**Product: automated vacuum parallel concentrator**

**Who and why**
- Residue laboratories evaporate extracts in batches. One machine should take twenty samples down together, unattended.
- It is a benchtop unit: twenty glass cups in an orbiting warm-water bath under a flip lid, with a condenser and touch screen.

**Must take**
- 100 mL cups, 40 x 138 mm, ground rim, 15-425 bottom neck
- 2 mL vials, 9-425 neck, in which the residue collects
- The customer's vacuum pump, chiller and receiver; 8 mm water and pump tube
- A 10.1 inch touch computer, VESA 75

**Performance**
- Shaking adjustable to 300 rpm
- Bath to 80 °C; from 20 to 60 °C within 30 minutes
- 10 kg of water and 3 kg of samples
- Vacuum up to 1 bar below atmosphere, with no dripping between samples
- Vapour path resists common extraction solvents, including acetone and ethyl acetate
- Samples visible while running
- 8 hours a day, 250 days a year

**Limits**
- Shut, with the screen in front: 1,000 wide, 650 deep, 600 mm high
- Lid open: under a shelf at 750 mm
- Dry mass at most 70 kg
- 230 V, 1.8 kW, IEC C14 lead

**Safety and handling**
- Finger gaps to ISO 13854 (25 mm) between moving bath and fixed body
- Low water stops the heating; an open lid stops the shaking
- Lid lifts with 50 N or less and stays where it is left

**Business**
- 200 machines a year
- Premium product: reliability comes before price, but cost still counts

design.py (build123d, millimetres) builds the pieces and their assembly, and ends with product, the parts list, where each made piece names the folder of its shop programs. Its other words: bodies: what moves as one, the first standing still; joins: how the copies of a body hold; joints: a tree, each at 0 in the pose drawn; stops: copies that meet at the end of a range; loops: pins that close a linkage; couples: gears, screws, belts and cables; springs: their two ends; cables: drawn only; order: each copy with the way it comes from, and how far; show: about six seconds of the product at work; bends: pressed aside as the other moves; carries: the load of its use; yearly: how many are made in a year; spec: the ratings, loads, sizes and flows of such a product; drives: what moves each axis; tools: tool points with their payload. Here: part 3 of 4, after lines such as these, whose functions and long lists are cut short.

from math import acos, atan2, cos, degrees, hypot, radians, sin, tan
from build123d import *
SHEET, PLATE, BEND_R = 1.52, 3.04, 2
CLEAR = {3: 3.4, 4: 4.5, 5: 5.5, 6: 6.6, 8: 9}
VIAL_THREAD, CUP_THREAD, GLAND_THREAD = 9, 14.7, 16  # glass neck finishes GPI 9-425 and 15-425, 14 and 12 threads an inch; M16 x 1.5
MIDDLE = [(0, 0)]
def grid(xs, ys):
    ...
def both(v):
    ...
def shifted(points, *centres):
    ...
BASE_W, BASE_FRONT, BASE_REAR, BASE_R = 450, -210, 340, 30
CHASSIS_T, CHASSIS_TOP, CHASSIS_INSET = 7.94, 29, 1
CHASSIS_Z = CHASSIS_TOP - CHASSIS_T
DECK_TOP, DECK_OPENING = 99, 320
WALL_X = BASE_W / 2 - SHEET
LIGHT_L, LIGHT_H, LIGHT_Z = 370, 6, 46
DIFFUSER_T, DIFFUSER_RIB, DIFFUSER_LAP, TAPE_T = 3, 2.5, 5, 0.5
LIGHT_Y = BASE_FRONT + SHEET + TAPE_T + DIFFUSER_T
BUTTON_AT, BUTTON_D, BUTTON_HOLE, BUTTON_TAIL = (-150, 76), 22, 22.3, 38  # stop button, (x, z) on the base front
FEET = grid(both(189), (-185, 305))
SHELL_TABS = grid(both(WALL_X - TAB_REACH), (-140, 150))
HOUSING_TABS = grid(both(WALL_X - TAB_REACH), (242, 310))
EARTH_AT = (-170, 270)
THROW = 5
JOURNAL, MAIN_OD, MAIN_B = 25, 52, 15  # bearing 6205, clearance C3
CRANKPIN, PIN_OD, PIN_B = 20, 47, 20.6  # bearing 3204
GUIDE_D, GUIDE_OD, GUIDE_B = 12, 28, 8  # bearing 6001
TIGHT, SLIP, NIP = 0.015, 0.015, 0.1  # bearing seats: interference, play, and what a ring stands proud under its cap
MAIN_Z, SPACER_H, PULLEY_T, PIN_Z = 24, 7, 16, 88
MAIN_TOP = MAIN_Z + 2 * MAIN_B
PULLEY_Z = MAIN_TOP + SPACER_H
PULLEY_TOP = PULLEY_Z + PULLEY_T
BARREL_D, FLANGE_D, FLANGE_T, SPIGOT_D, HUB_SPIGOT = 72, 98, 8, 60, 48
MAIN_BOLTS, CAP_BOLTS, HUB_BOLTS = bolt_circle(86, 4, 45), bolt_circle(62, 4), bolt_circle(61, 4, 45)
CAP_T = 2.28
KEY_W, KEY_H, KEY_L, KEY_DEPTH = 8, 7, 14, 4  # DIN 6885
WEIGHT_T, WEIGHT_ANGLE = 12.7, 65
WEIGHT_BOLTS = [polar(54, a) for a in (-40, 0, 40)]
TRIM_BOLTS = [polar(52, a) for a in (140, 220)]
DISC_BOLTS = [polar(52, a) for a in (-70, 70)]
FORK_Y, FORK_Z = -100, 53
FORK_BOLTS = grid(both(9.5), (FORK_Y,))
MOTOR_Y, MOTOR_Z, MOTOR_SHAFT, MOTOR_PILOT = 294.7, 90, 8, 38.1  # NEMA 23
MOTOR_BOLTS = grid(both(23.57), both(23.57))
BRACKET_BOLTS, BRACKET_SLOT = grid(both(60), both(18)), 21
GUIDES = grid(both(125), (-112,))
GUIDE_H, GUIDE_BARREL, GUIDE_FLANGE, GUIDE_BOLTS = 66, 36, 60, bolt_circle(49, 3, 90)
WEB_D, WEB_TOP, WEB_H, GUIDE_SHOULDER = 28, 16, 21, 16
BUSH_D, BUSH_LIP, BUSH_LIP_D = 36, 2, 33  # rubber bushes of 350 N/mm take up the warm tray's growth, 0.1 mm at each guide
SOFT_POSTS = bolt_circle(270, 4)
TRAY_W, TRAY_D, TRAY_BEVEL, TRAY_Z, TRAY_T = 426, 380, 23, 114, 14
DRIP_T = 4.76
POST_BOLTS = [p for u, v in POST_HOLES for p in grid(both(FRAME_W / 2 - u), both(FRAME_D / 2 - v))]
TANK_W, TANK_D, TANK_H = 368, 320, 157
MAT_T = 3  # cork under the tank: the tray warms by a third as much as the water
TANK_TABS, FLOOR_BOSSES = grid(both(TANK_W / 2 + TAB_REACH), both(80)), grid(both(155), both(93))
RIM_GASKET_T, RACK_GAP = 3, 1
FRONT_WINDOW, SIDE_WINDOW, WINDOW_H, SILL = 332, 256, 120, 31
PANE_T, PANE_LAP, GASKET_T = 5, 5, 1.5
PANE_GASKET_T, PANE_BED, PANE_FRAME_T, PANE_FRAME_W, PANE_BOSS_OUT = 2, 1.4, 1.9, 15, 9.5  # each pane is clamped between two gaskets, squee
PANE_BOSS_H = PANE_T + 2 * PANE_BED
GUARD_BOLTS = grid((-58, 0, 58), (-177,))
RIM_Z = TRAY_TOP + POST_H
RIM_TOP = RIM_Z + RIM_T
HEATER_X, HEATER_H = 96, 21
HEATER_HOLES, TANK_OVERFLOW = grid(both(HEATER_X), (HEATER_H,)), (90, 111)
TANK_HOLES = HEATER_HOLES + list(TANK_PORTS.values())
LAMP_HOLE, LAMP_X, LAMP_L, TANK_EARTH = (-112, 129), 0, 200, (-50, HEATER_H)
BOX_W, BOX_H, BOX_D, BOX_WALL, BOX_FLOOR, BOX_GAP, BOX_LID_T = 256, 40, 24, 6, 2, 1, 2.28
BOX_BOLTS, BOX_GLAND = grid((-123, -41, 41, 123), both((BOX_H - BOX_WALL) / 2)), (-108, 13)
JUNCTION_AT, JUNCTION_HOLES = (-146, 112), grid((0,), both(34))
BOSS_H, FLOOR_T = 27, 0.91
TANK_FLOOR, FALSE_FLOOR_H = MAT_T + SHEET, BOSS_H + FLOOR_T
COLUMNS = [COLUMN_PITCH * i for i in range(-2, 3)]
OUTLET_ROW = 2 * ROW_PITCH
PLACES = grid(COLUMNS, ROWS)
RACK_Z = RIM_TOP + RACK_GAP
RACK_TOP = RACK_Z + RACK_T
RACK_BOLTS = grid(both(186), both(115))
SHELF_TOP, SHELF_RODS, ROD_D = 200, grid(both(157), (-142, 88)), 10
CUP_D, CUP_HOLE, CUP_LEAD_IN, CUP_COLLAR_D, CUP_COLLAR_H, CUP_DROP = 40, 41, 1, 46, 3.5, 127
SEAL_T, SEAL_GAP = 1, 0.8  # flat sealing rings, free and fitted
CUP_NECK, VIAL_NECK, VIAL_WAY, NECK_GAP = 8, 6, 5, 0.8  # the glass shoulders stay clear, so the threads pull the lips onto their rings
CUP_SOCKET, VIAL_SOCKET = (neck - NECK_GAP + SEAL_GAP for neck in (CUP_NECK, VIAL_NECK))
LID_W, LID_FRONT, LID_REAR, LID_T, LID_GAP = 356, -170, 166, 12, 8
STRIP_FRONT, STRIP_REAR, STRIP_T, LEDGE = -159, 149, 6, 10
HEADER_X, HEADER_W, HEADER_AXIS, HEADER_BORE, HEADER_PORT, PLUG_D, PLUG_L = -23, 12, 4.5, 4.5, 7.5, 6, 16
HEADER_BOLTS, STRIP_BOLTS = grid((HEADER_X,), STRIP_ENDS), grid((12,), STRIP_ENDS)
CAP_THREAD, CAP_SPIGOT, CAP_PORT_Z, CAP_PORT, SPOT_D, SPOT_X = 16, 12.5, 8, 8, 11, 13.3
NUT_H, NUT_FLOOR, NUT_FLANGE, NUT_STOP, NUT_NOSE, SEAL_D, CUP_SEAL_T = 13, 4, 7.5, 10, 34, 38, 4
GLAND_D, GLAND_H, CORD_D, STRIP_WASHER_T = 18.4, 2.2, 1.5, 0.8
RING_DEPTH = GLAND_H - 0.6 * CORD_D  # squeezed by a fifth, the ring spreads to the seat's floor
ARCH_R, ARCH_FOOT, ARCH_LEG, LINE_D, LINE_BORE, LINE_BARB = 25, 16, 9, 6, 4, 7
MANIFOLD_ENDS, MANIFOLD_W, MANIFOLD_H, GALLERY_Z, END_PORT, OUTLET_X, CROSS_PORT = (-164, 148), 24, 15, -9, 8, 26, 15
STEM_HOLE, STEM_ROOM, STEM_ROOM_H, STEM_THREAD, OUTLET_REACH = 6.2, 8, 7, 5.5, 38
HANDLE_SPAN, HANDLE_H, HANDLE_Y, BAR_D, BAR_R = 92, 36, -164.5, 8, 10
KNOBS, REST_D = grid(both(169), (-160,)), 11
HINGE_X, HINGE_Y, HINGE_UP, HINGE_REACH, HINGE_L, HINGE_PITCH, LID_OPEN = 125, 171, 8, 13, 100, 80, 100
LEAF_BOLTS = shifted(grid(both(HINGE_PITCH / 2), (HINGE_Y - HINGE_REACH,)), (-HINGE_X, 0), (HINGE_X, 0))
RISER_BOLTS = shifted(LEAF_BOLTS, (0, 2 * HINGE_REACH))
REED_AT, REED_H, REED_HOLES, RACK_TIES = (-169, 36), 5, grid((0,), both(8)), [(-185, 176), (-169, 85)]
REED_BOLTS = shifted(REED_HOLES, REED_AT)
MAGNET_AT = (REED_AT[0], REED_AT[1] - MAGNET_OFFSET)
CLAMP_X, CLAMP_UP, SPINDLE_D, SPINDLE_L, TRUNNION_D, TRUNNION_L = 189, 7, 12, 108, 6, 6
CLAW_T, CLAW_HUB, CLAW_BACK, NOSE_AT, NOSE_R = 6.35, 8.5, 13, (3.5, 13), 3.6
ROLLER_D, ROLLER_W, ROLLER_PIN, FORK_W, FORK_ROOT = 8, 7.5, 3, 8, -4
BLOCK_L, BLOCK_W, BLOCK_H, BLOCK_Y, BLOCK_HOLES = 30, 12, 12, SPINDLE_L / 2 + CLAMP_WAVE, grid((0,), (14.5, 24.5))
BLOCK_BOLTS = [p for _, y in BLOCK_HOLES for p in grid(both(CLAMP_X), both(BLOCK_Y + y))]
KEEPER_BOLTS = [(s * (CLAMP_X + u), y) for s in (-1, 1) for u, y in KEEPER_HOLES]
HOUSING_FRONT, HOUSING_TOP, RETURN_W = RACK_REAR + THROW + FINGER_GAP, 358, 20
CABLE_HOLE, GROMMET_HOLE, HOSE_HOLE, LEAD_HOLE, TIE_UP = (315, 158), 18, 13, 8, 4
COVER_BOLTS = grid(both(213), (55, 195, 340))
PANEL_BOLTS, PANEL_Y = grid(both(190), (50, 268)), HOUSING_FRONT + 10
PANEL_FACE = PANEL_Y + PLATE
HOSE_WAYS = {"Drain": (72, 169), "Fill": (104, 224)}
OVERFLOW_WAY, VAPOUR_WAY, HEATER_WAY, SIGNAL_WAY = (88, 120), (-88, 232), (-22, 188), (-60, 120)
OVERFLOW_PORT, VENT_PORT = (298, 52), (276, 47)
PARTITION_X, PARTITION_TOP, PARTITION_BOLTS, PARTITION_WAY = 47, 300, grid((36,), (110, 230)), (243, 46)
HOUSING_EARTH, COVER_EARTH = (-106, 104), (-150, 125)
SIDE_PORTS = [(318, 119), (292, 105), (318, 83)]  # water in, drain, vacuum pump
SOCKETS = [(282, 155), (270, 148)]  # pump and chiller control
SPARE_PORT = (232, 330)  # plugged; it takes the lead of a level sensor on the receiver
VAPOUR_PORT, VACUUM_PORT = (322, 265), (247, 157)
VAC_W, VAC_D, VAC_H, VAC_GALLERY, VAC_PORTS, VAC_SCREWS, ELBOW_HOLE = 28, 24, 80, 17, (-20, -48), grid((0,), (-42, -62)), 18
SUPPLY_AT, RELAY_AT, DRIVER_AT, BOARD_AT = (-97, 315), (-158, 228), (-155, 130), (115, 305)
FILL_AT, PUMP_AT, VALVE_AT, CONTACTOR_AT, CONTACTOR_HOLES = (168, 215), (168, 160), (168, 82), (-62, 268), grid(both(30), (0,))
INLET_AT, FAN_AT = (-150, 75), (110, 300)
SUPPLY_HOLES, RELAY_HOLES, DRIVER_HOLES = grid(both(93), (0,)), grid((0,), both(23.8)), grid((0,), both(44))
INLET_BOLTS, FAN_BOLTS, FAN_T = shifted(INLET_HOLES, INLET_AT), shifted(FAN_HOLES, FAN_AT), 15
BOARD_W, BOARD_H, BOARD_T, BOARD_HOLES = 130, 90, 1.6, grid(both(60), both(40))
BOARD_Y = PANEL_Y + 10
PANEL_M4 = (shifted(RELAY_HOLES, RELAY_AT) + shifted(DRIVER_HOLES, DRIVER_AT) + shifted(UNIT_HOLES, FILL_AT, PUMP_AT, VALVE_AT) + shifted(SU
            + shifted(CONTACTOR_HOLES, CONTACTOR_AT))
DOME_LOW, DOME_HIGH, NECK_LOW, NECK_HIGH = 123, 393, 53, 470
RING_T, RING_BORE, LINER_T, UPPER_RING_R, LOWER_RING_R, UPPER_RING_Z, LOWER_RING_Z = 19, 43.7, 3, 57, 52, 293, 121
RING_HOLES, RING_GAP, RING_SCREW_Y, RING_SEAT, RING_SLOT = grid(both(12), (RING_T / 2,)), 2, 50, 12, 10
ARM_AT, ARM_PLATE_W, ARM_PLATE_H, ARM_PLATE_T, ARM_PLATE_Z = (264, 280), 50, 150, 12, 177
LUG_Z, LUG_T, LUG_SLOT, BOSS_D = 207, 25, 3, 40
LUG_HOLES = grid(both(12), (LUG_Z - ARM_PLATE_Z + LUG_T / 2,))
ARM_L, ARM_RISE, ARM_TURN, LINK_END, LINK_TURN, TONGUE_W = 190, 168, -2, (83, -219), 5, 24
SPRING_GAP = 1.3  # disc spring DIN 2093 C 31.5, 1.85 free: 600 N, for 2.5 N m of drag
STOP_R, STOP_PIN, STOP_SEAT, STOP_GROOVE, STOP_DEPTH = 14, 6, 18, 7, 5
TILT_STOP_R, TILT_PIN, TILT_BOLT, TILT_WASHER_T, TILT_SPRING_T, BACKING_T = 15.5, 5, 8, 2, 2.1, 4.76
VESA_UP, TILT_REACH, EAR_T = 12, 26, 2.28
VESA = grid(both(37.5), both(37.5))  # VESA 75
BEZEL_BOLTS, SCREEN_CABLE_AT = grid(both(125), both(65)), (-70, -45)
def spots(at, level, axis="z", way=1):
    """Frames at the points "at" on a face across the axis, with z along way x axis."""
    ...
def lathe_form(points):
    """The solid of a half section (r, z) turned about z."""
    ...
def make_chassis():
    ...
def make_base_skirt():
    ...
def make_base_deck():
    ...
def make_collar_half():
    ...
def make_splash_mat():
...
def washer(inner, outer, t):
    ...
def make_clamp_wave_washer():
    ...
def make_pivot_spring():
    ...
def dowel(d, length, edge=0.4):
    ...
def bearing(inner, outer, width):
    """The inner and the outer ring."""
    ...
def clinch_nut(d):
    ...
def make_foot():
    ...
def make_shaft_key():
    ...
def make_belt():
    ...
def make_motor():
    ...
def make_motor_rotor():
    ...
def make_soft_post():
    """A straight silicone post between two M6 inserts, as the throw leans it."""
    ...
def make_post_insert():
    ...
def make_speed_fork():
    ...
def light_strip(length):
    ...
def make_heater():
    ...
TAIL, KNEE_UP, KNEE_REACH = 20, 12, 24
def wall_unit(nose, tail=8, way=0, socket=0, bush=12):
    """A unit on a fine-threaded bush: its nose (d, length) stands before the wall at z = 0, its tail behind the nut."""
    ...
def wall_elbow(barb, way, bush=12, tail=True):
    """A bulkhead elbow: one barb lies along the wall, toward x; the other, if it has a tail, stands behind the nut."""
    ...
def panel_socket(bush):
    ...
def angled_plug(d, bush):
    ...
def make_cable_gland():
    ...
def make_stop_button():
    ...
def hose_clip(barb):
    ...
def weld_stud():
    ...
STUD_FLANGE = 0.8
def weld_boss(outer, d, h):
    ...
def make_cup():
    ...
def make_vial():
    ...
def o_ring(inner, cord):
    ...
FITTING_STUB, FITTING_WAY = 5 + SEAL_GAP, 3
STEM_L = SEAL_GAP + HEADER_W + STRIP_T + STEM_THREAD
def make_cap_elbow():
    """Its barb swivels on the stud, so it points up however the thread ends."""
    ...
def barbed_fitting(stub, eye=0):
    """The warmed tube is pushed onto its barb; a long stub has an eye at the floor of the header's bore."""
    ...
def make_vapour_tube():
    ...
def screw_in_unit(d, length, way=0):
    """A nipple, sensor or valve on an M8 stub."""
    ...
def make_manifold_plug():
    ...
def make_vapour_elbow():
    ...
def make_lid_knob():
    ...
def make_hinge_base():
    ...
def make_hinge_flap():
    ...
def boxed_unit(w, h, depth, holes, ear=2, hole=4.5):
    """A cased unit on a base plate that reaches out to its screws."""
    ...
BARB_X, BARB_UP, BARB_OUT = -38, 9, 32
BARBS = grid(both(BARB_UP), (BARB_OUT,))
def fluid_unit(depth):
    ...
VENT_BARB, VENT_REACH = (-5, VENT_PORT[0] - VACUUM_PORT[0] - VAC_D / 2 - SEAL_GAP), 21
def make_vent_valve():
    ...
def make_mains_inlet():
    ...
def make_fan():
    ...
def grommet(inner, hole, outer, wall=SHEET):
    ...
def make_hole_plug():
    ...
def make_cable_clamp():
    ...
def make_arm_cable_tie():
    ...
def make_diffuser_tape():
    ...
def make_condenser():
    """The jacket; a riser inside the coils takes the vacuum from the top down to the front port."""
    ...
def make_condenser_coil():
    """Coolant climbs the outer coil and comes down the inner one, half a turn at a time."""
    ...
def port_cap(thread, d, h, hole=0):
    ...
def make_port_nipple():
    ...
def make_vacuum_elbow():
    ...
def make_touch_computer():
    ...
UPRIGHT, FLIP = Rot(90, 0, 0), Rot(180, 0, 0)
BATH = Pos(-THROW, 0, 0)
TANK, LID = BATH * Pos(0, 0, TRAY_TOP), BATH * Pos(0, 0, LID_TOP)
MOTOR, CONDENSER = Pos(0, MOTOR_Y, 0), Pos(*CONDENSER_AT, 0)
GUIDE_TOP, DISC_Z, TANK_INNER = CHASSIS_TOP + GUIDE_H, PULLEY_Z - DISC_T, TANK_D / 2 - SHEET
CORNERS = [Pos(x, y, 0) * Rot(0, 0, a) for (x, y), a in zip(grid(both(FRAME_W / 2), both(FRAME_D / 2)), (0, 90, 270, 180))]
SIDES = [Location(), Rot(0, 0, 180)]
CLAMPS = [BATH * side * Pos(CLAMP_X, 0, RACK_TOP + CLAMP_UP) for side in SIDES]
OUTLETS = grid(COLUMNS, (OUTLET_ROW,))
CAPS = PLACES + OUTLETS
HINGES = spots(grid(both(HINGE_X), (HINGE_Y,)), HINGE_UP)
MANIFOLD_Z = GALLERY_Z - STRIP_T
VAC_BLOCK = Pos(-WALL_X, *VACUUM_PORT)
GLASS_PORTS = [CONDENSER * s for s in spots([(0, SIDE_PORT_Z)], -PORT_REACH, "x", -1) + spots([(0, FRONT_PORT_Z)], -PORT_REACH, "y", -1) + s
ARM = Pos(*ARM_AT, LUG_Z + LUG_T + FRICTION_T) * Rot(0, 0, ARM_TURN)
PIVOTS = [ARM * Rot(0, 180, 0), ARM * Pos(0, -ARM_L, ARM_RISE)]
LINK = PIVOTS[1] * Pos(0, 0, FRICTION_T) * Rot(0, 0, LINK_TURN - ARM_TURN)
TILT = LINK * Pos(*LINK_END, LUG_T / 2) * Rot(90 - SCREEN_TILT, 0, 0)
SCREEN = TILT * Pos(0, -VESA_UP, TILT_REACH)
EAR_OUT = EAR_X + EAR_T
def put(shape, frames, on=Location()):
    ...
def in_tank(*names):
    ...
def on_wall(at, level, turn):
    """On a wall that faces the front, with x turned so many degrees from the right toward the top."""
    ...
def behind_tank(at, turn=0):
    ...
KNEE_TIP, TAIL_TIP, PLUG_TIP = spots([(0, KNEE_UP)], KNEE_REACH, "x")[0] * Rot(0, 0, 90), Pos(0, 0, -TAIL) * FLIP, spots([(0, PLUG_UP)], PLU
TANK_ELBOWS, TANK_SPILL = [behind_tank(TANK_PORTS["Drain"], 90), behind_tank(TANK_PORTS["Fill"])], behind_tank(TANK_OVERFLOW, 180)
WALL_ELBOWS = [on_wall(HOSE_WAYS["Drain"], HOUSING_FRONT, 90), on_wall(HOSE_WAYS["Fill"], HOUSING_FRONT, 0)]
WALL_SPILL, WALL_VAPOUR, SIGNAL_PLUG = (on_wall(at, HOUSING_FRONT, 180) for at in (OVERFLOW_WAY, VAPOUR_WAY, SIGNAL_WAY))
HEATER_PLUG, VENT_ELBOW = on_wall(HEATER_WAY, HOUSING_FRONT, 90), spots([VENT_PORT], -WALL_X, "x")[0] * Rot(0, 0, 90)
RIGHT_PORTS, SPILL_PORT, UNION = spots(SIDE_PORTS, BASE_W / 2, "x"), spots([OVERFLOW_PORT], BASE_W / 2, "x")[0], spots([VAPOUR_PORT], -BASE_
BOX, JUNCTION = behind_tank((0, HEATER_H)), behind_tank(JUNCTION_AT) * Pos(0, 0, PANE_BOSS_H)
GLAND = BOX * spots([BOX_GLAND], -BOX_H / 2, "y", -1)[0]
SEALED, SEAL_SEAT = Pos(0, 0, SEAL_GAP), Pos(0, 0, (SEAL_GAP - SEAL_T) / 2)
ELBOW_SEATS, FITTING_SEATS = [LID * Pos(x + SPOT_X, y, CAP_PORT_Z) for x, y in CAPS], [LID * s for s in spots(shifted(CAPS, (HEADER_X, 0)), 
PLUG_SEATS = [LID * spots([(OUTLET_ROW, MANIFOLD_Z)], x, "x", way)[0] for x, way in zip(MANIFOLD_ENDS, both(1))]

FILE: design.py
OUTLET_SEAT = LID * spots([(OUTLET_X, MANIFOLD_Z)], OUTLET_ROW + MANIFOLD_W / 2, "y")[0]
SENSOR_SEAT, VENT_SEAT = (VAC_BLOCK * s for s in spots(grid((VAC_GALLERY,), VAC_PORTS), VAC_D / 2, "y"))
NIPPLE_SEAT, VACUUM_SEAT = VAC_BLOCK * Pos(VAC_GALLERY, 0, VAC_BOTTOM) * FLIP, spots([VACUUM_PORT], -WALL_X, "x", -1)[0]
OUTLET_TIP = OUTLET_SEAT * SEALED * spots([(0, OUTLET_REACH)], -KNEE_REACH, "x", -1)[0] * Rot(0, 0, 90)
NIPPLE_TIP, VENT_TIP = NIPPLE_SEAT * SEALED * Pos(0, 0, 16), VENT_SEAT * SEALED * spots([VENT_BARB], VENT_REACH, "y")[0]
UNIT_TIPS = [unit * barb for unit in spots([PUMP_AT, FILL_AT, VALVE_AT], PANEL_FACE, "y") for barb in spots(BARBS, BARB_X, "x", -1)]


if __name__ == "__main__":
    main_rings, pin_rings, guide_rings = bearing(JOURNAL, MAIN_OD, MAIN_B), bearing(CRANKPIN, PIN_OD, PIN_B), bearing(GUIDE_D, GUIDE_OD, GUIDE_B)
    main_seats = [Pos(0, 0, MAIN_Z), Pos(0, 0, MAIN_Z + MAIN_B)]
    guide_seats = [Pos(x + dx, y, GUIDE_TOP + z) for x, y in GUIDES for dx, z in ((0, -2 * GUIDE_B), (0, -GUIDE_B), (-THROW, WEB_H))]
    bearing_caps = [Pos(0, 0, MAIN_TOP), BATH * Pos(0, 0, PIN_Z) * FLIP]
    tank_walls = [TANK * side * spots(MIDDLE, TANK_W / 2 - SHEET, "x")[0] for side in SIDES]
    earth_studs = [behind_tank(TANK_EARTH), *spots([HOUSING_EARTH], HOUSING_FRONT + SHEET, "y")]
    strip_seats, header_seats = (spots(shifted(bolts, *grid(COLUMNS, (0,))), z) for bolts, z in ((STRIP_BOLTS, 0), (HEADER_BOLTS, HEADER_W)))
    windows = [wall * Pos(0, WINDOW_MID, 0) * Rot(0, 180, 0) for wall in (TANK * Pos(0, -TANK_INNER, 0) * UPRIGHT, *tank_walls)]
    beds = [Pos(0, 0, z + (PANE_BED - PANE_GASKET_T) / 2) for z in (0, PANE_BED + PANE_T)]
    pane_bosses = [window * s for window, bolts in zip(windows, (FRONT_BOLTS, SIDE_BOLTS, SIDE_BOLTS)) for s in spots(bolts, 0)]
    adapters = [BATH * s for s in spots(PLACES, RACK_TOP - CUP_DROP - NECK_GAP)]
    shaft_ends = [Pos(0, 0, MAIN_Z) * FLIP, BATH * Pos(0, 0, PIN_Z + PIN_B)]
    noses = [c * spots([NOSE_AT], 0, "y")[0] for c in CLAMPS]
    assembly = Compound(children=[
        Pos(0, 0, CHASSIS_Z) * make_chassis(),  # Chassis-1
        *put(make_foot(), spots(FEET, 0)),  # Foot
        *put(nut(8, 13, 4), spots(FEET, CHASSIS_Z, way=-1)),  # Foot nut
        *put(button_screw(4, 8), spots([EARTH_AT], CHASSIS_TOP + 0.8)),  # Earth screw
        *put(washer(4.3, 9, 0.8), spots([EARTH_AT], CHASSIS_TOP)),  # Earth terminal
        Pos(0, 0, CHASSIS_TOP) * make_base_skirt(),  # Base skirt-1
        Pos(0, 0, DECK_TOP - SHEET) * make_base_deck(),  # Base deck-1
        *put(make_collar_half(), SIDES, Pos(0, 0, DECK_TOP)),  # Collar half
        Pos(0, 0, DECK_TOP) * make_splash_mat(),  # Splash mat-1
        *put(make_shell_tab(), [Pos(x, y, CHASSIS_TOP) * SIDES[x < 0] for x, y in SHELL_TABS + HOUSING_TABS]),  # Shell tab
        *put(button_screw(4, 12), spots(SHELL_TABS + HOUSING_TABS, CHASSIS_Z, way=-1)),  # Tab screw
        Pos(0, LIGHT_Y, LIGHT_Z) * UPRIGHT * make_light_diffuser(),  # Light diffuser-1
        Pos(0, LIGHT_Y - DIFFUSER_T, LIGHT_Z) * UPRIGHT * make_diffuser_tape(),  # Diffuser tape-1
        *put(light_strip(LIGHT_L), spots([(0, LIGHT_Z)], LIGHT_Y, "y")),  # Base light
        *put(make_stop_button(), spots([BUTTON_AT], BASE_FRONT, "y", -1)),  # Stop button
        *put(nut(BUTTON_D, 27, 5), spots([BUTTON_AT], BASE_FRONT + SHEET, "y")),  # Stop nut

        Pos(0, 0, CHASSIS_TOP) * make_main_housing(),  # Main housing-1
        *put(cap_screw(6, 16), spots(MAIN_BOLTS, CHASSIS_TOP + FLANGE_T)),  # Main housing screw
        *put(main_rings[0], main_seats),  # Main bearing inner
        *put(main_rings[1], main_seats),  # Main bearing outer
        *put(make_bearing_cap(), bearing_caps),  # Bearing cap
        *put(button_screw(4, 8), [cap * s for cap in bearing_caps for s in spots(CAP_BOLTS, CAP_T)]),  # Bearing cap screw
        Pos(0, 0, PULLEY_TOP) * make_eccentric_shaft(),  # Eccentric shaft-1
        Pos(JOURNAL / 2 - KEY_DEPTH, 0, PULLEY_Z + PULLEY_T / 2) * make_shaft_key(),  # Shaft key-1
        Pos(0, 0, MAIN_TOP) * make_shaft_spacer(),  # Shaft spacer-1
        *put(washer(9, 28, 3), shaft_ends),  # Shaft washer
        *put(button_screw(8, 16), [end * Pos(0, 0, 3) for end in shaft_ends]),  # Shaft screw, thread lock
        Pos(0, 0, PULLEY_Z) * make_main_pulley(),  # Main pulley-1
        *put(make_counterweight(), [Pos(0, 0, PULLEY_TOP + i * WEIGHT_T) for i in range(2)]),  # Counterweight
        *put(cap_screw(6, 40), spots(WEIGHT_BOLTS, PULLEY_TOP + 2 * WEIGHT_T)),  # Weight screw
        Pos(0, 0, DISC_Z) * make_encoder_disc(),  # Encoder disc-1
        *put(button_screw(4, 8), spots(DISC_BOLTS, DISC_Z, way=-1)),  # Disc screw, thread lock
        Pos(0, 0, DISC_Z - WEIGHT_T) * make_trim_weight(),  # Trim weight-1
        *put(cap_screw(4, 20), spots(TRIM_BOLTS, DISC_Z - WEIGHT_T, way=-1)),  # Trim screw
        Pos(0, FORK_Y, FORK_Z) * make_speed_fork(),  # Speed sensor-1
        *put(washer(3.2, 7, FORK_Z - CHASSIS_TOP), spots(FORK_BOLTS, CHASSIS_TOP)),  # Sensor spacer
        *put(cap_screw(3, 35), spots(FORK_BOLTS, FORK_Z + 3)),  # Sensor screw
        MOTOR * Pos(0, 0, CHASSIS_TOP) * make_motor_bracket(),  # Motor bracket-1
        *put(button_screw(5, 12), spots(BRACKET_BOLTS, CHASSIS_TOP + PLATE), MOTOR),  # Bracket screw, thread lock
        MOTOR * Pos(0, 0, MOTOR_Z) * make_motor(),  # Motor-1
        MOTOR * Pos(0, 0, MOTOR_Z) * make_motor_rotor(),  # Motor rotor-1
        *put(button_screw(4, 16), spots(MOTOR_BOLTS, MOTOR_Z + 5), MOTOR),  # Motor screw
        *put(nut(4, 7, 3.2, 1.8), spots(MOTOR_BOLTS, MOTOR_Z - PLATE, way=-1), MOTOR),  # Motor nut
        MOTOR * Pos(0, 0, PULLEY_Z) * make_motor_pulley(),  # Motor pulley-1
        *put(set_screw(4, 6), spots([(0, PULLEY_Z + SET_SCREW_Z)], 9.5, "y"), MOTOR),  # Pulley set screw
        Pos(0, 0, PULLEY_Z) * make_belt(),  # Belt-1
        *put(make_guide_housing(), spots(GUIDES, CHASSIS_TOP)),  # Guide housing
        *put(button_screw(5, 16), spots(shifted(GUIDE_BOLTS, *GUIDES), CHASSIS_Z, way=-1)),  # Guide screw
        *put(make_guide_crank(), spots(GUIDES, GUIDE_TOP)),  # Guide crank
        *put(guide_rings[0], guide_seats),  # Guide bearing inner
        *put(guide_rings[1], guide_seats),  # Guide bearing outer
        *put(washer(GUIDE_OD - 0.3, BUSH_D + 0.3, GUIDE_B), spots(GUIDES, TRAY_Z + BUSH_LIP), BATH),  # Guide bush
        *put(make_soft_post(), spots(SOFT_POSTS, CHASSIS_TOP)),  # Silicone post
        *put(make_post_insert(), [BATH * s for s in spots(SOFT_POSTS, TRAY_Z)] + spots(SOFT_POSTS, CHASSIS_TOP, way=-1)),  # Post insert
        *put(button_screw(6, 16), spots(SOFT_POSTS, CHASSIS_Z, way=-1)),  # Post foot screw
        *put(sunk_screw(6, 20), spots(SOFT_POSTS, 0), TANK),  # Silicone post screw
        BATH * Pos(0, 0, PIN_Z + NIP) * make_tray_hub(),  # Tray hub-1
        BATH * Pos(0, 0, PIN_Z) * pin_rings[0],  # Hub bearing inner-1
        BATH * Pos(0, 0, PIN_Z) * pin_rings[1],  # Hub bearing outer-1
        *put(sunk_screw(5, 25), spots(HUB_BOLTS, 0), TANK),  # Hub screw

        BATH * Pos(0, 0, TRAY_Z) * make_tray(),  # Tray-1
        BATH * Pos(0, 0, TRAY_Z - DRIP_T) * make_drip_skirt(),  # Drip skirt-1
        *put(make_corner_post(), CORNERS, TANK),  # Corner post
        *put(sunk_screw(5, 30), spots(POST_BOLTS, TRAY_Z - DRIP_T, way=-1), BATH),  # Tray screw
        TANK * make_tank_body(),  # Tank body-1
        *put(make_tank_side(), tank_walls),  # Tank side
        *put(weld_stud(), earth_studs),  # Earth stud
        *put(nut(4, 7, 3.2, 1.8), [s * Pos(0, 0, 1) for s in earth_studs] + spots([COVER_EARTH], BASE_REAR - SHEET, "y", -1)),  # Earth nut
        *put(make_front_gasket(), beds, windows[0]),  # Front gasket
        windows[0] * Pos(0, 0, PANE_BED) * pane(FRONT_WINDOW, PANE_T),  # Front window-1
        windows[0] * Pos(0, 0, PANE_BOSS_H) * make_front_frame(),  # Front frame-1
        *put(make_side_gasket(), [window * bed for window in windows[1:] for bed in beds]),  # Side gasket
        *put(pane(SIDE_WINDOW, PANE_T), [window * Pos(0, 0, PANE_BED) for window in windows[1:]]),  # Side window
        *put(make_side_frame(), [window * Pos(0, 0, PANE_BOSS_H) for window in windows[1:]]),  # Side frame
        *put(weld_boss(6, 3, PANE_BOSS_H), pane_bosses + [JUNCTION * s for s in spots(JUNCTION_HOLES, -PANE_BOSS_H)]),  # Wall boss
        *put(washer(6, 2 * (PANE_BOSS_OUT - PANE_LAP), PANE_BOSS_H - STUD_FLANGE), [boss * Pos(0, 0, STUD_FLANGE) for boss in pane_bosses]),  # Setting sleeve
        *put(button_screw(3, 6), [boss * Pos(0, 0, PANE_BOSS_H + PANE_FRAME_T) for boss in pane_bosses] + [JUNCTION * s for s in spots(JUNCTION_HOLES, 2)]),  # Boss screw
        TANK * Pos(0, 0, HEATER_H) * make_heater(),  # Heater-1
        *put(wall_unit([(8, 14)]), in_tank("Cut-out")),  # Thermal cut-out
        *put(wall_unit([(4, 45)]), in_tank("Probe")),  # Temperature probe

        *put(wall_unit([(8, 10), (16, 32)]), in_tank("Low", "High")),  # Level switch
        *put(wall_elbow(6, 4, tail=False), TANK_ELBOWS),  # Tank nipple
        TANK_SPILL * wall_elbow(12, 10, 16, False),  # Overflow nipple-1
        *put(nut(12, 18, 6), spots(TANK_HOLES[:3], TANK_D / 2 + BOX_FLOOR, "y") + spots(TANK_HOLES[3:6], TANK_D / 2, "y") + spots(TANK_HOLES[6:], TANK_INNER, "y", -1), TANK),  # Tank nut
        BOX * make_terminal_box(),  # Terminal box-1
        BOX * Pos(0, 0, BOX_D) * make_terminal_gasket(),  # Terminal gasket-1
        BOX * Pos(0, 0, BOX_D + BOX_GAP) * make_terminal_cover(),  # Terminal cover-1
        *put(button_screw(3, 8), spots(BOX_BOLTS, BOX_D + BOX_GAP + BOX_LID_T), BOX),  # Terminal cover screw
        GLAND * make_cable_gland(),  # Cable gland-1
        JUNCTION * boxed_unit(24, 58, 20, JUNCTION_HOLES, hole=CLEAR[3] + 0.4),  # Sensor junction-1
        *put(light_strip(LAMP_L), spots([(LAMP_X, LAMP_HOLE[1])], TANK_INNER, "y", -1), TANK),  # Bath light
        *put(grommet(3, LEAD_HOLE, 10), spots([LAMP_HOLE], TANK_INNER, "y"), TANK),  # Lead grommet
        TANK * Pos(0, 0, TANK_FLOOR) * make_false_floor(),  # False floor-1
        *put(weld_boss(8, 4, BOSS_H), spots(FLOOR_BOSSES, TANK_FLOOR), TANK),  # Floor boss
        *put(button_screw(4, 8), spots(FLOOR_BOSSES, TANK_FLOOR + FALSE_FLOOR_H), TANK),  # False floor screw
        *put(make_tank_tab(), [Pos(x, y, MAT_T) * SIDES[x > 0] for x, y in TANK_TABS], TANK),  # Tank tab
        TANK * make_tank_mat(),  # Tank mat-1
        *put(washer(5.3, 12, MAT_T), spots(TANK_TABS, 0), TANK),  # Tank spacer
        *put(button_screw(5, 16), spots(TANK_TABS, MAT_T + PLATE), TANK),  # Tank screw
        BATH * Pos(0, 0, RIM_Z - RIM_GASKET_T) * make_rim_gasket(),  # Rim gasket-1
        BATH * Pos(0, 0, RIM_Z) * make_top_rim(),  # Top rim-1
        *put(sunk_screw(5, 20), spots(POST_BOLTS, RIM_TOP), BATH),  # Rim screw
        BATH * Pos(0, GUARD_Y, RIM_Z) * make_window_guard(),  # Window guard-1
        *put(sunk_screw(3, 14), spots(GUARD_BOLTS, RIM_TOP), BATH),  # Guard screw
        *put(clinch_nut(3), spots(GUARD_BOLTS, RIM_Z - SHEET, way=-1), BATH),  # Guard nut
        BATH * Pos(0, 0, RIM_TOP) * make_bath_gasket(),  # Bath gasket-1
        *put(washer(5.3, 10, RACK_GAP), spots(RACK_BOLTS, RIM_TOP), BATH),  # Rack washer
        BATH * Pos(0, 0, RACK_Z) * make_rack_plate(),  # Rack plate-1
        *put(sunk_screw(4, 16), spots(SHELF_RODS + RACK_BOLTS, RACK_TOP), BATH),  # Rack screw
        *put(make_rack_spacer(), spots(SHELF_RODS, SHELF_TOP), BATH),  # Rack spacer
        BATH * Pos(0, 0, SHELF_TOP - PLATE) * make_rack_shelf(),  # Rack shelf-1
        *put(button_screw(4, 10), spots(SHELF_RODS, SHELF_TOP - PLATE, way=-1), BATH),  # Shelf screw
        *put(make_cup(), spots(PLACES, RACK_TOP), BATH),  # Sample cup
        *put(make_vial_adapter(), adapters),  # Vial adapter
        *put(washer(6, 12.6, SEAL_T), [a * Pos(0, 0, -CUP_SOCKET) * SEAL_SEAT for a in adapters]),  # Adapter seal
        *put(washer(VIAL_WAY, 7.5, SEAL_T), [a * Pos(0, 0, ADAPTER_END + VIAL_SOCKET) * FLIP * SEAL_SEAT for a in adapters]),  # Vial seal
        *put(make_vial(), [a * Pos(0, 0, ADAPTER_END - NECK_GAP) for a in adapters]),  # Vial

        LID * make_lid_frame(),  # Lid frame-1
        *put(make_lid_strip(), spots(grid(COLUMNS, (0,)), 0), LID),  # Lid strip
        *put(washer(3.2, 9, STRIP_WASHER_T), strip_seats + header_seats, LID),  # Strip washer
        *put(button_screw(3, 12), strip_seats, LID * Pos(0, 0, STRIP_WASHER_T)),  # Strip screw
        *put(make_column_header(), spots([(x + HEADER_X, 0) for x in COLUMNS], 0), LID),  # Column header
        *put(make_header_plug(), [s for x in COLUMNS for y, way in ((STRIP_FRONT, 1), (STRIP_REAR, -1))
                                  for s in spots([(x + HEADER_X, HEADER_AXIS)], y, "y", way)], LID),  # Header plug
        *put(button_screw(3, 25), header_seats, LID * Pos(0, 0, STRIP_WASHER_T)),  # Header screw
        *put(make_sealing_cap(), spots(PLACES, 0), LID),  # Sealing cap
        *put(make_outlet_banjo(), spots(OUTLETS, 0), LID),  # Outlet banjo
        *put(make_outlet_screw(), spots(OUTLETS, 0), LID),  # Outlet screw
        *put(make_seal_nut(), spots(PLACES, -STRIP_T), LID),  # Seal nut
        *put(washer(SEAL_D - 0.5, CUP_COLLAR_D, CUP_SEAL_T), spots(PLACES, -STRIP_T - NUT_FLANGE, way=-1), LID),  # Cup seal
        *put(o_ring(CAP_THREAD, CORD_D), spots(CAPS, -STRIP_T - RING_DEPTH) + spots(OUTLETS, RING_DEPTH) + spots(OUTLETS, CAP_NECK - RING_DEPTH), LID),  # Cap seal
        *put(make_cap_elbow(), [seat * Pos(SEAL_GAP, 0, 0) for seat in ELBOW_SEATS]),  # Cap elbow
        *put(barbed_fitting(FITTING_STUB), [seat * SEALED for seat in FITTING_SEATS[:len(PLACES)]]),  # Tube fitting
        *put(barbed_fitting(STEM_L, 3.2), [seat * SEALED for seat in FITTING_SEATS[len(PLACES):]]),  # Drain stem
        *put(washer(6, 11, STRIP_T + 1), spots(shifted(DRAINS, (0, OUTLET_ROW)), -STRIP_T - 0.5), LID),  # Drain seal
        *put(washer(6, 9, SEAL_T), [seat * Rot(0, 90, 0) * SEAL_SEAT for seat in ELBOW_SEATS] + [seat * SEAL_SEAT for seat in FITTING_SEATS]),  # Fitting seal
        *put(make_vapour_tube(), spots(shifted(CAPS, (HEADER_X, 0)), ARCH_FOOT), LID),  # Vapour tube
        LID * Pos(0, OUTLET_ROW, -STRIP_T) * make_vapour_manifold(),  # Vapour manifold-1
        *put(make_manifold_plug(), [seat * SEALED for seat in PLUG_SEATS]),  # Manifold plug
        OUTLET_SEAT * SEALED * make_vapour_elbow(),  # Vapour elbow-1
        *put(washer(8, 11, SEAL_T), [seat * SEAL_SEAT for seat in (*PLUG_SEATS, OUTLET_SEAT, NIPPLE_SEAT, SENSOR_SEAT, VENT_SEAT)]),  # Port seal
        LID * Pos(0, HANDLE_Y, 0) * make_lid_handle(),  # Lid handle-1
        *put(sunk_screw(4, 20), spots(HANDLE_BOLTS, -LID_T, way=-1), LID),  # Handle screw
        *put(make_lid_knob(), spots(KNOBS, 0), LID),  # Lid knob
        *put(make_rest_post(), spots(KNOBS, -LID_T, way=-1), LID),  # Rest post
        LID * Pos(*MAGNET_AT, -LID_T) * dowel(6, 3, 0.2),  # Lid magnet-1
        BATH * Pos(*REED_AT, RACK_TOP) * boxed_unit(10, 26, REED_H, REED_HOLES, hole=3.2),  # Lid switch-1
        *put(button_screw(3, 10), spots(REED_BOLTS, RACK_TOP + REED_H), BATH),  # Lid switch screw
        *put(make_hinge_riser(), spots(grid(both(HINGE_X), (HINGE_Y + HINGE_REACH,)), RACK_TOP), BATH),  # Hinge riser
        *put(make_hinge_base(), HINGES, LID),  # Hinge base
        *put(make_hinge_flap(), HINGES, LID),  # Hinge flap
        *put(sunk_screw(4, 30), spots(RISER_BOLTS, 5), LID),  # Riser screw
        *put(sunk_screw(4, 16), spots(LEAF_BOLTS, 5), LID),  # Flap screw
        *put(make_clamp_bail(), CLAMPS),  # Clamp bail
        *put(make_clamp_spindle(), [c * UPRIGHT for c in CLAMPS]),  # Clamp spindle
        *put(make_clamp_claw(), [c * UPRIGHT for c in CLAMPS]),  # Clamp claw
        *put(make_clamp_wave_washer(), [c * side * spots(MIDDLE, SPINDLE_L / 2, "y")[0] for c in CLAMPS for side in SIDES]),  # Clamp wave washer
        *put(make_clamp_keeper(), [c * Pos(0, 0, NOSE_AT[1]) for c in CLAMPS]),  # Clamp keeper
        *put(washer(ROLLER_PIN + 0.1, ROLLER_D, ROLLER_W), [nose * Pos(0, 0, -ROLLER_W / 2) for nose in noses]),  # Keeper roller
        *put(dowel(ROLLER_PIN, 20, 0.3), [nose * Pos(0, 0, -10) for nose in noses]),  # Roller pin
        *put(sunk_screw(4, 14), spots(KEEPER_BOLTS, NOSE_R), LID),  # Keeper screw
        *put(make_clamp_block(), [c * side * Pos(0, BLOCK_Y, -CLAMP_UP) for c in CLAMPS for side in SIDES]),  # Clamp block
        *put(sunk_screw(4, 20), spots(BLOCK_BOLTS, RACK_TOP + BLOCK_H), BATH),  # Block screw

        Location() * make_rear_housing(),  # Rear housing-1
        Location() * make_rear_cover(),  # Rear cover-1
        *put(clinch_nut(4), spots(COVER_BOLTS, RETURN_Y - SHEET / 2, "y", -1)),  # Cover nut
        *put(button_screw(4, 8), spots(COVER_BOLTS, BASE_REAR, "y")),  # Cover screw
        Location() * make_partition(),  # Partition-1
        *put(weld_stud(), spots(PARTITION_BOLTS, HOUSING_FRONT + SHEET, "y")),  # Partition stud
        *put(nut(4, 7, 3.2, 1.8), spots(PARTITION_BOLTS, PARTITION_Y + SHEET / 2, "y")),  # Partition nut
        *put(wall_elbow(6, 4), [*WALL_ELBOWS, VENT_ELBOW]),  # Wall elbow
        WALL_VAPOUR * wall_elbow(8, 6),  # Vapour wall elbow-1
        WALL_SPILL * wall_elbow(12, 10, 16),  # Overflow elbow-1
        SPILL_PORT * wall_unit([(12, 16)], 12, 10, bush=16),  # Overflow port-1
        HEATER_PLUG * panel_socket(16),  # Heater socket-1
        HEATER_PLUG * angled_plug(22, 16),  # Heater plug-1
        SIGNAL_PLUG * panel_socket(12),  # Bath socket-1
        SIGNAL_PLUG * angled_plug(17, 12),  # Bath plug-1
        *put(nut(12, 18, 6), spots([*HOSE_WAYS.values(), VAPOUR_WAY, SIGNAL_WAY], HOUSING_FRONT + SHEET, "y") + spots([VENT_PORT], -BASE_W / 2, "x", -1)),  # Wall nut
        *put(nut(16, 20, 5), [TANK * on_wall(TANK_OVERFLOW, TANK_INNER, 0), *spots([OVERFLOW_WAY, HEATER_WAY], HOUSING_FRONT + SHEET, "y"), *spots([OVERFLOW_PORT], WALL_X, "x", -1)]),  # Wide nut
        *put(hose_clip(6), [*[e * KNEE_TIP for e in (*TANK_ELBOWS, *WALL_ELBOWS, VENT_ELBOW)], *[e * TAIL_TIP for e in WALL_ELBOWS + RIGHT_PORTS], *UNIT_TIPS, NIPPLE_TIP, VENT_TIP]),  # Hose clip
        *put(hose_clip(8), [OUTLET_TIP, WALL_VAPOUR * KNEE_TIP, WALL_VAPOUR * TAIL_TIP, UNION * TAIL_TIP]),  # Vapour clip
        *put(hose_clip(12), [TANK_SPILL * KNEE_TIP, WALL_SPILL * KNEE_TIP, WALL_SPILL * TAIL_TIP, SPILL_PORT * TAIL_TIP]),  # Overflow clip
        *put(grommet(8, HOSE_HOLE, 15.5), spots([PARTITION_WAY], PARTITION_X - SHEET / 2, "x")),  # Hose grommet
        *put(grommet(14, GROMMET_HOLE, 22), spots([CABLE_HOLE], WALL_X, "x")),  # Grommet
        *put(make_hole_plug(), spots([SPARE_PORT], -BASE_W / 2, "x", -1)),  # Hole plug
        *put(washer(4, 7.1, 10), spots(PANEL_BOLTS, HOUSING_FRONT, "y")),  # Panel standoff
        Pos(0, PANEL_FACE, 0) * UPRIGHT * make_equipment_panel(),  # Equipment panel-1
        *put(make_cable_clamp(), spots(RACK_TIES, RACK_TOP), BATH),  # Cable clamp
        *put(button_screw(4, 8), spots(PANEL_BOLTS, PANEL_FACE, "y")),  # Panel screw
        *put(boxed_unit(176, 55, 26, SUPPLY_HOLES), spots([SUPPLY_AT], PANEL_FACE, "y")),  # Power supply
        *put(boxed_unit(45, 38, 23, RELAY_HOLES), spots([RELAY_AT], PANEL_FACE, "y")),  # Heater relay
        *put(boxed_unit(50, 32, 34, CONTACTOR_HOLES), spots([CONTACTOR_AT], PANEL_FACE, "y")),  # Safety contactor
        *put(boxed_unit(60, 78, 25, DRIVER_HOLES), spots([DRIVER_AT], PANEL_FACE, "y")),  # Motor driver
        *put(fluid_unit(42), spots([FILL_AT], PANEL_FACE, "y")),  # Fill valve
        *put(fluid_unit(46), spots([PUMP_AT], PANEL_FACE, "y")),  # Drain pump
        *put(fluid_unit(44), spots([VALVE_AT], PANEL_FACE, "y")),  # Vacuum valve
        *put(button_screw(4, 8), spots(PANEL_M4, PANEL_FACE + 2, "y")),  # Unit screw
        *put(clinch_nut(4), spots(PANEL_M4, PANEL_Y, "y", -1)),  # Unit nut
        *put(washer(3, 4.2, 10), spots(shifted(BOARD_HOLES, BOARD_AT), PANEL_Y, "y")),  # Board standoff
        *put(make_control_board(), spots([BOARD_AT], BOARD_Y, "y")),  # Control board
        *put(button_screw(3, 10), spots(shifted(BOARD_HOLES, BOARD_AT), BOARD_Y + BOARD_T, "y")),  # Board screw
        *put(make_mains_inlet(), spots([INLET_AT], BASE_REAR, "y")),  # Mains inlet
        *put(make_fan(), spots([FAN_AT], BASE_REAR - SHEET, "y", -1)),  # Fan
        *put(button_screw(3, 10), spots(INLET_BOLTS, BASE_REAR + 3, "y")),  # Inlet screw
        *put(button_screw(3, 25), spots(FAN_BOLTS, BASE_REAR, "y")),  # Fan screw
        *put(nut(3, 5.5, 2.4, 1.6), spots(INLET_BOLTS, BASE_REAR - SHEET, "y", -1) + spots(FAN_BOLTS, BASE_REAR - SHEET - FAN_T, "y", -1)),  # Rear nut
        *put(button_screw(4, 10), spots([COVER_EARTH], BASE_REAR, "y")),  # Cover earth screw
        *put(wall_unit([(14, 2), (12, 3)], 6, 4, 8), RIGHT_PORTS),  # Side port
        UNION * wall_unit([(10, 16)], 8, 6),  # Vapour union-1
        *put(nut(12, 18, 6), spots(SIDE_PORTS, WALL_X, "x", -1) + spots([VAPOUR_PORT], -WALL_X, "x")),  # Port nut
        *put(lathe_form([(0, -8), (2.5, -8), (2.5, 0), (3.5, 0), (3.5, 9), (2, 9), (2, 4), (0, 4)]), spots(SOCKETS, BASE_W / 2, "x")),  # Signal socket
        *put(nut(5, 8, 2.5), spots(SOCKETS, WALL_X, "x", -1)),  # Socket nut
        VAC_BLOCK * make_vacuum_block(),  # Vacuum block-1
        *put(button_screw(4, 8), spots(VAC_BOLTS, -BASE_W / 2, "x", -1)),  # Vacuum block screw
        VACUUM_SEAT * SEALED * make_vacuum_elbow(),  # Vacuum elbow-1
        VACUUM_SEAT * SEAL_SEAT * washer(12, 16, SEAL_T),  # Elbow seal-1
        NIPPLE_SEAT * SEALED * screw_in_unit(6, 11, 4),  # Hose nipple-1
        SENSOR_SEAT * SEALED * screw_in_unit(20, 28),  # Pressure sensor-1
        VENT_SEAT * SEALED * make_vent_valve(),  # Vent valve-1

        CONDENSER * make_condenser(),  # Condenser-1
        CONDENSER * make_condenser_coil(),  # Condenser coil-1
        CONDENSER * Pos(0, 0, NECK_HIGH - 19) * port_cap(18, 24, 22),  # Top cap-1
        *put(port_cap(14, 20, 18, 10.4), [port * Pos(0, 0, -13) for port in GLASS_PORTS]),  # Port cap
        *put(make_port_nipple(), GLASS_PORTS),  # Port nipple
        CONDENSER * Pos(0, 0, LOWER_RING_Z) * make_lower_ring(),  # Lower ring-1
        CONDENSER * Pos(0, 0, UPPER_RING_Z) * make_ring_saddle(),  # Ring saddle-1
        CONDENSER * Pos(0, 0, UPPER_RING_Z) * make_ring_strap(),  # Ring strap-1
        *put(make_ring_liner(), [Pos(0, 0, z) * side * Rot(0, 0, -LINER_ANGLE / 2) for z in (LOWER_RING_Z, UPPER_RING_Z) for side in SIDES], CONDENSER),  # Ring liner
        *put(button_screw(5, 10), spots(RING_BOLTS, -WALL_X, "x")),  # Ring screw
        *put(cap_screw(4, 20), spots(shifted(RING_SCREWS, (0, UPPER_RING_Z)), -RING_SEAT, "x", -1), CONDENSER),  # Strap screw

        *put(make_arm_plate(), spots([(ARM_AT[1], ARM_PLATE_Z)], BASE_W / 2, "x")),  # Arm plate
        *put(make_backing_plate(), spots([(ARM_AT[1], ARM_PLATE_Z)], WALL_X - BACKING_T, "x")),  # Backing plate
        *put(cap_screw(6, 16), spots(ARM_BOLTS, WALL_X - BACKING_T, "x", -1)),  # Arm plate screw
        Pos(*ARM_AT, LUG_Z) * make_arm_lug(),  # Arm lug-1
        *put(sunk_screw(6, 20), spots(shifted(LUG_HOLES, (ARM_AT[1], ARM_PLATE_Z)), BASE_W / 2, "x", -1)),  # Lug screw
        ARM * make_screen_arm(),  # Screen arm-1
        ARM * make_arm_cable_tie(),  # Arm cable tie-1
        *put(make_pivot_pin(), PIVOTS),  # Pivot pin
        *put(make_friction_washer(), PIVOTS),  # Friction washer
        *put(make_pivot_spring(), [pivot * Pos(0, 0, PIVOT_L - SPRING_GAP) for pivot in PIVOTS]),  # Pivot spring
        *put(washer(6.4, 30, 2), [pivot * Pos(0, 0, PIVOT_L) for pivot in PIVOTS]),  # Pivot washer
        *put(button_screw(6, 12), [pivot * Pos(0, 0, PIVOT_L + 2) for pivot in PIVOTS]),  # Pivot screw
        *put(dowel(STOP_PIN, 24), [pivot * Pos(0, STOP_R, -STOP_SEAT) for pivot in PIVOTS]),  # Stop pin
        LINK * make_screen_link(),  # Screen link-1
        *put(dowel(TILT_PIN, 30), spots(TILT_PIN_AT, LINK_END[0] - TONGUE_W / 2, "x"), LINK),  # Tilt pin
        *put(make_tilt_bracket(), SIDES, TILT),  # Tilt bracket
        *put(washer(8.4, 24, TILT_WASHER_T), [side * spots(MIDDLE, TONGUE_W / 2, "x")[0] for side in SIDES], TILT),  # Tilt washer
        *put(cap_screw(TILT_BOLT, 45), spots(MIDDLE, -EAR_OUT, "x", -1), TILT),  # Tilt bolt
        *put(washer(8.2, 16, TILT_SPRING_T), spots(MIDDLE, EAR_OUT, "x"), TILT),  # Tilt spring
        *put(nut(TILT_BOLT, 13, 6.8, 2.4), spots(MIDDLE, EAR_OUT + TILT_SPRING_T, "x"), TILT),  # Tilt nut
        SCREEN * make_screen_back(),  # Screen back-1
        SCREEN * Pos(0, 0, PLATE) * make_screen_bezel(),  # Screen bezel-1
        SCREEN * Pos(0, 0, PLATE) * make_touch_computer(),  # Touch screen-1
        *put(button_screw(3, 10), spots(BEZEL_BOLTS, 0, way=-1), SCREEN),  # Bezel screw
        *put(button_screw(4, 10), spots(VESA, TILT_REACH - EAR_T, way=-1), TILT),  # Screen screw
    ])


# ---------------------------------------------------------------- product

def each(name, last, first=1):
    return [f"{name}-{i}" for i in range(first, last + 1)]


def copies(**counts):
    return [c for name, n in counts.items() for c in each(name.replace("_", " "), n)]


def thread(male, d, pitch, start, end):
    return {"male": male, "d": d, "pitch": pitch, "from": list(start), "to": list(end)}


def axial(male, d, pitch, z0, z1, at=MIDDLE):
    return [thread(male, d, pitch, (*p, z0), (*p, z1)) for p in at]


def bought(what, material, finish, grams, threads=(), **more):
    return {"bought": what, "material": material, "finish": finish, "grams": grams, **({"threads": threads} if threads else {}), **more}


def point(frame, *xyz):
    return [round(v, 3) for v in (frame * Pos(*xyz)).position]


ALU, STEEL, MILD_SHEET, STAINLESS = "aluminium 6061-T6", "mild steel S235", "steel DC01", "stainless steel 304"
WHITE, GREY, BLACK, PTFE_WHITE = "#ececee paint", "#9c9c9e paint", "#141414 paint", "#e6e4e6 plastic"
MADE = {
    (STEEL, "zinc steel"): ["Chassis", "Bearing cap", "Counterweight", "Trim weight", "Motor bracket", "Backing plate"],
    (STEEL, WHITE): ["Collar half", "Shell tab"],
    (MILD_SHEET, WHITE): ["Base skirt", "Base deck"],
    ("aluminium 5052-H32", WHITE): ["Rear cover"],
    (MILD_SHEET, GREY): ["Rear housing"],
    (MILD_SHEET, BLACK): ["Tilt bracket"],
    ("steel C45", "blackened steel"): ["Eccentric shaft", "Shaft spacer", "Guide crank"],
    (ALU, "aluminium"): ["Main housing", "Main pulley", "Motor pulley", "Guide housing", "Tray hub", "Tray", "Hinge riser", "Top rim", "Rack plate", "Lid frame", "Terminal box"],
    (ALU, GREY): ["Lower ring", "Ring saddle", "Ring strap"],
    (ALU, BLACK): ["Arm plate", "Arm lug", "Screen link"],
    ("aluminium 6063-T6", "aluminium"): ["Corner post"],
    ("aluminium 5052-H32", "aluminium"): ["Equipment panel", "Partition", "Terminal cover"],
    ("aluminium 5052-H32", GREY): ["Drip skirt"],
    ("aluminium 5052-H32", BLACK): ["Screen back"],
    ("aluminium A356", BLACK): ["Screen arm"],
    (STAINLESS, BLACK): ["Tank body", "Tank side", "Tank tab", "False floor", "Rack spacer", "Front frame", "Side frame"],
    (STAINLESS, "stainless steel"): ["Encoder disc", "Window guard", "Rack shelf", "Lid handle", "Clamp bail", "Clamp spindle", "Clamp claw", "Rest post"],
    ("alloy steel 42CrMo4", "blackened steel"): ["Pivot pin"],
    ("acetal (POM)", "black plastic"): ["Friction washer"],
    ("brass C360", "nickel"): ["Clamp block", "Clamp keeper"],
    ("PTFE", PTFE_WHITE): ["Vial adapter", "Sealing cap", "Outlet banjo", "Outlet screw", "Seal nut", "Column header", "Header plug", "Vapour manifold"],
    ("stainless steel 316", "stainless steel"): ["Vacuum block"],
    ("acrylic", "#10f0dc plastic"): ["Light diffuser"],
    ("ABS", "black plastic"): ["Screen bezel"],
    ("cork", "black rubber"): ["Tank mat"],
    ("foam", "grey rubber"): ["Bath gasket", "Rim gasket", "Terminal gasket"],
    ("rubber EPDM", "black rubber"): ["Ring liner"],
    ("foam", "black rubber"): ["Splash mat", "Front gasket", "Side gasket"],  # the gaskets are closed-cell silicone sponge
    ("FR4", "green plastic"): ["Control board"],
}
STANDARD = {
    "ISO4762 M3x35": ["Sensor screw"], "ISO4762 M4x20": ["Trim screw", "Strap screw"], "ISO4762 M6x16": ["Main housing screw", "Arm plate screw"],
    "ISO4762 M6x40": ["Weight screw"], "ISO4762 M8x45": ["Tilt bolt"],
    "ISO7380 M3x10": ["Board screw", "Bezel screw", "Inlet screw", "Lid switch screw"], "ISO7380 M3x12": ["Strip screw"], "ISO7380 M3x25": ["Header screw", "Fan screw"],
    "ISO7380 M4x8": ["Earth screw", "Bearing cap screw", "Disc screw, thread lock", "Cover screw", "Panel screw", "Unit screw", "Vacuum block screw", "False floor screw"],
    "ISO7380 M4x10": ["Cover earth screw", "Shelf screw", "Screen screw"], "ISO7380 M4x12": ["Tab screw"], "ISO7380 M4x16": ["Motor screw"],
    "ISO7380 M5x10": ["Ring screw"], "ISO7380 M5x12": ["Bracket screw, thread lock"], "ISO7380 M6x16": ["Post foot screw"],
    "ISO7380 M5x16": ["Guide screw", "Tank screw"], "ISO7380 M6x12": ["Pivot screw"], "ISO7380 M8x16": ["Shaft screw, thread lock"],
    "ISO10642 M3x14": ["Guard screw"], "ISO10642 M4x14": ["Keeper screw"], "ISO10642 M4x16": ["Rack screw", "Flap screw"], "ISO10642 M4x20": ["Handle screw", "Block screw"],
    "ISO10642 M4x30": ["Riser screw"], "ISO10642 M5x20": ["Rim screw"], "ISO10642 M5x25": ["Hub screw"], "ISO10642 M5x30": ["Tray screw"],
    "ISO10642 M6x20": ["Silicone post screw", "Lug screw"], "ISO4026 M4x6": ["Pulley set screw"],
    "ISO10511 M4": ["Earth nut", "Motor nut", "Partition nut"], "ISO10511 M3": ["Rear nut"], "ISO4035 M8": ["Foot nut"], "ISO4035 M12x1": ["Tank nut", "Port nut", "Wall nut"], "ISO4035 M5x0.5": ["Socket nut"], "ISO7040 M8": ["Tilt nut"],
    "ISO7089 M5": ["Rack washer"], "ISO7380 M3x6": ["Boss screw"], "ISO7380 M3x8": ["Terminal cover screw"], "ISO2338 3x20": ["Roller pin"],
    "ISO2338 5x30": ["Tilt pin"], "CLINCH M3": ["Guard nut"], "CLINCH M4": ["Cover nut", "Unit nut"], "STANDOFF M4x10": ["Panel standoff"], "STANDOFF M3x10": ["Board standoff"],
    "BEARING 6205": ["Main bearing inner", "Main bearing outer"], "BEARING 6001": ["Guide bearing inner", "Guide bearing outer"], "MAGNET 6x3": ["Lid magnet"],
}
BUSH, WIDE_BUSH, STUB = axial(True, 12, 1, 0, -10), axial(True, 16, 1.5, 0, -10), axial(True, 8, 1.25, 0, -7)
MOTOR_NAME = "brushless DC motor 57 mm, 24 V 100 W, 0.32 N m, 3000 rpm, with Hall sensors"
HUB_BEARING = "double-row angular contact ball bearing 3204-2RS C3, 20 x 47 x 20.6"
# The shut lid weighs 9 N m: the hinges' springs carry 4, and their 7 N m of friction hold the other 5.
HINGE_NAME = "stainless counterbalanced torque hinge 100 x 38, 3.5 N m friction, 2 N m lift when shut, with 100 degree stop"
CONDENSER_NAME = "borosilicate double-coil condenser 82 x 415 with GL ports"
POST_NAME = "silicone vibration mount 20 x 85, M6 insert at each end"
PORT_NAME = "GL14 hose connection: screw cap with sealed nipple"

PIECES = {
    **{name: {"folder": name.lower().replace(" ", "_"), "material": material, "finish": finish} for (material, finish), names in MADE.items() for name in names},
    **{name: {"bought": size} for size, names in STANDARD.items() for name in names},
    "Foot": bought("levelling foot 28 mm, M8, rubber pad", "steel", "black rubber", 22, axial(True, 8, 1.25, 12, 34)),
    "Earth terminal": bought("ring terminal M4, tinned", "copper", "steel", 0.35),
    "Base light": bought("RGB LED strip 24 V 4 W, 370 mm, self-adhesive", "PC", "white plastic", 12),
    "Stop button": bought("latching stop button 22 mm, twist to release, two break contacts 24 V DC 10 A, IP65", "PA6", "#b8161c plastic", 45, axial(True, BUTTON_D, 1.5, 0, -10)),
    "Stop nut": bought("thin lock nut M22 x 1.5", "steel", "zinc steel", 10, axial(False, BUTTON_D, 1.5, 0, 5)),
    "Bath light": bought("RGB LED strip 24 V 3 W, 200 mm, potted in silicone, IP68", "silicone", "black rubber", 9),
    "Shaft key": bought("parallel key DIN 6885 A 8 x 7 x 14", "steel", "steel", 5),
    "Shaft washer": bought("washer DIN 440 M8", "steel", "zinc steel", 13),
    "Pivot washer": bought("large washer 6.4 x 30 x 2", "steel", "blackened steel", 10.5),
    "Stop pin": bought("hardened dowel pin ISO 8734 6 m6 x 24", "bearing steel 100Cr6", "steel", 5.3),
    "Tilt washer": bought("nylon washer DIN 9021 M8", "PA6", "black plastic", 0.9),
    "Clamp wave washer": bought("stainless wave spring washer 6.4 x 12 x 0.5, 1.6 free", STAINLESS, "stainless steel", 0.3),
    "Tilt spring": bought("stack of three disc springs DIN 2093 B 16, 16 x 8.2 x 0.6, 3.15 free, 410 N as fitted", "spring steel", "blackened steel", 2.1),
    "Pivot spring": bought("disc spring DIN 2093 C 31.5, 31.5 x 16.3 x 0.8, 1.85 free, 600 N as fitted", "spring steel", "blackened steel", 3.6),
    "Keeper roller": bought("polyurethane roller 3 x 8 x 7.5, 90 Shore A", "TPU", "black rubber", 0.4),
    "Guide bush": bought("rubber bearing sleeve 28 x 36 x 8, 50 Shore A", "rubber NBR", "black rubber", 4),
    "Tank spacer": bought("spacer 5.3 x 12 x 3", STAINLESS, "stainless steel", 2.2),
    "Speed sensor": bought("slotted optical encoder sensor 5 V, 5 mm gap", "PC", "black plastic", 4),
    "Sensor spacer": bought("spacer sleeve 7 x 3.2 x 24", "aluminium", "aluminium", 2),
    "Motor": bought(MOTOR_NAME, "steel", BLACK, 750),
    "Motor rotor": bought(MOTOR_NAME, "steel", "steel", 300),
    "Belt": bought("ribbed belt 4 PJ 864", "rubber", "black rubber", 24),
    "Silicone post": bought(POST_NAME, "silicone", "#b5533c rubber", 23),
    "Post insert": bought(POST_NAME, "steel", "zinc steel", 27, axial(False, 6, 1, 0, -10)),
    "Hub bearing inner": bought(HUB_BEARING, "steel", "steel", 55),
    "Hub bearing outer": bought(HUB_BEARING, "steel", "steel", 105),
    **{name: bought("weld stud M4 x 12", STAINLESS, "stainless steel", 1.3, axial(True, 4, 0.7, 1, 12)) for name in ("Earth stud", "Partition stud")},
    "Floor boss": bought("weld stud 8 x 27, tapped M4", STAINLESS, "stainless steel", 11, axial(False, 4, 0.7, BOSS_H, BOSS_H - 8)),
    "Wall boss": bought("weld stud 6 x 7.8, tapped M3", STAINLESS, "stainless steel", 1.4, axial(False, 3, 0.5, PANE_BOSS_H, PANE_BOSS_H - 6)),
    "Setting sleeve": bought("silicone sleeve 6 x 9 x 7", "silicone", "black rubber", 0.3),  # the panes stand on these, clear of the steel
    "Front window": bought("toughened glass 342 x 130 x 5", "glass", "clear", 555),
    "Side window": bought("toughened glass 266 x 130 x 5", "glass", "clear", 432),
    "Heater": bought("tubular immersion heater 230 V 1500 W with sealed bushes and potted leads", STAINLESS, "stainless steel", 290,
                     [thread(True, 12, 1, (x, TANK_INNER, 0), (x, TANK_INNER + 10, 0)) for x in both(HEATER_X)]),
    "Thermal cut-out": bought("screw-in thermal cut-out 85 C, manual reset, 250 V 10 A, with seal", STAINLESS, "stainless steel", 22, BUSH),  # the bath is run to 80 C at most
    "Temperature probe": bought("Pt100 temperature sensor, class A, with seal", STAINLESS, "blackened steel", 22, BUSH),
    "Level switch": bought("side-mounted float switch 24 V, with seal", "PP", "black plastic", 12, BUSH),
    "Tank nipple": bought("bulkhead hose elbow M12 x 1, 6 mm barb, with seal", "PP", "black plastic", 3, BUSH),
    "Overflow nipple": bought("bulkhead hose elbow M16 x 1.5, 12 mm barb, with seal", "PP", "black plastic", 5, WIDE_BUSH),
    "Overflow elbow": bought("bulkhead elbow union M16 x 1.5, 12 mm barbs", "PP", "black plastic", 5, WIDE_BUSH),
    "Overflow port": bought("bulkhead union M16 x 1.5, 12 mm barbs", "PP", "black plastic", 4, WIDE_BUSH),
    "Wall elbow": bought("bulkhead elbow union M12 x 1, 6 mm barbs", "PP", "black plastic", 3, BUSH),
    "Vapour wall elbow": bought("PFA bulkhead elbow union M12 x 1, 8 mm barbs", "PTFE", "grey plastic", 7, BUSH),
    "Wide nut": bought("thin lock nut M16 x 1.5", STAINLESS, "stainless steel", 6, axial(False, 16, 1.5, 0, 5)),
    "Hose clip": bought("stepless ear clip for 8 mm hose", STAINLESS, "stainless steel", 2),
    "Vapour clip": bought("stepless ear clip for 10 mm hose", STAINLESS, "stainless steel", 2.5),
    "Overflow clip": bought("stepless ear clip for 15 mm hose", STAINLESS, "stainless steel", 3.5),
    "Cable gland": bought("cable gland M16 x 1.5 with strain relief, IP68", "PA6", "black plastic", 7, axial(True, GLAND_THREAD, 1.5, 0, -BOX_WALL)),
    "Heater socket": bought("panel power socket 2 + PE, 250 V 16 A, IP67", "PA6", "black plastic", 8, WIDE_BUSH + axial(True, 16, 1, 4, 10)),
    "Heater plug": bought("angled screw-locking power plug 2 + PE, 250 V 16 A, IP67, with cable gland", "PA6", "black plastic", 20, axial(False, 16, 1, 4, 10)),
    "Bath socket": bought("M12 panel socket, 12 poles, IP67", "brass", "nickel", 14, BUSH + axial(True, 12, 1, 4, 10)),
    "Bath plug": bought("moulded angled M12 plug, 12 poles, IP67", "PA6", "black plastic", 12, axial(False, 12, 1, 4, 10)),
    "Sensor junction": bought("passive distribution box, five M8 sockets, IP67, with moulded 12-core chain cable", "PBT", "black plastic", 50),
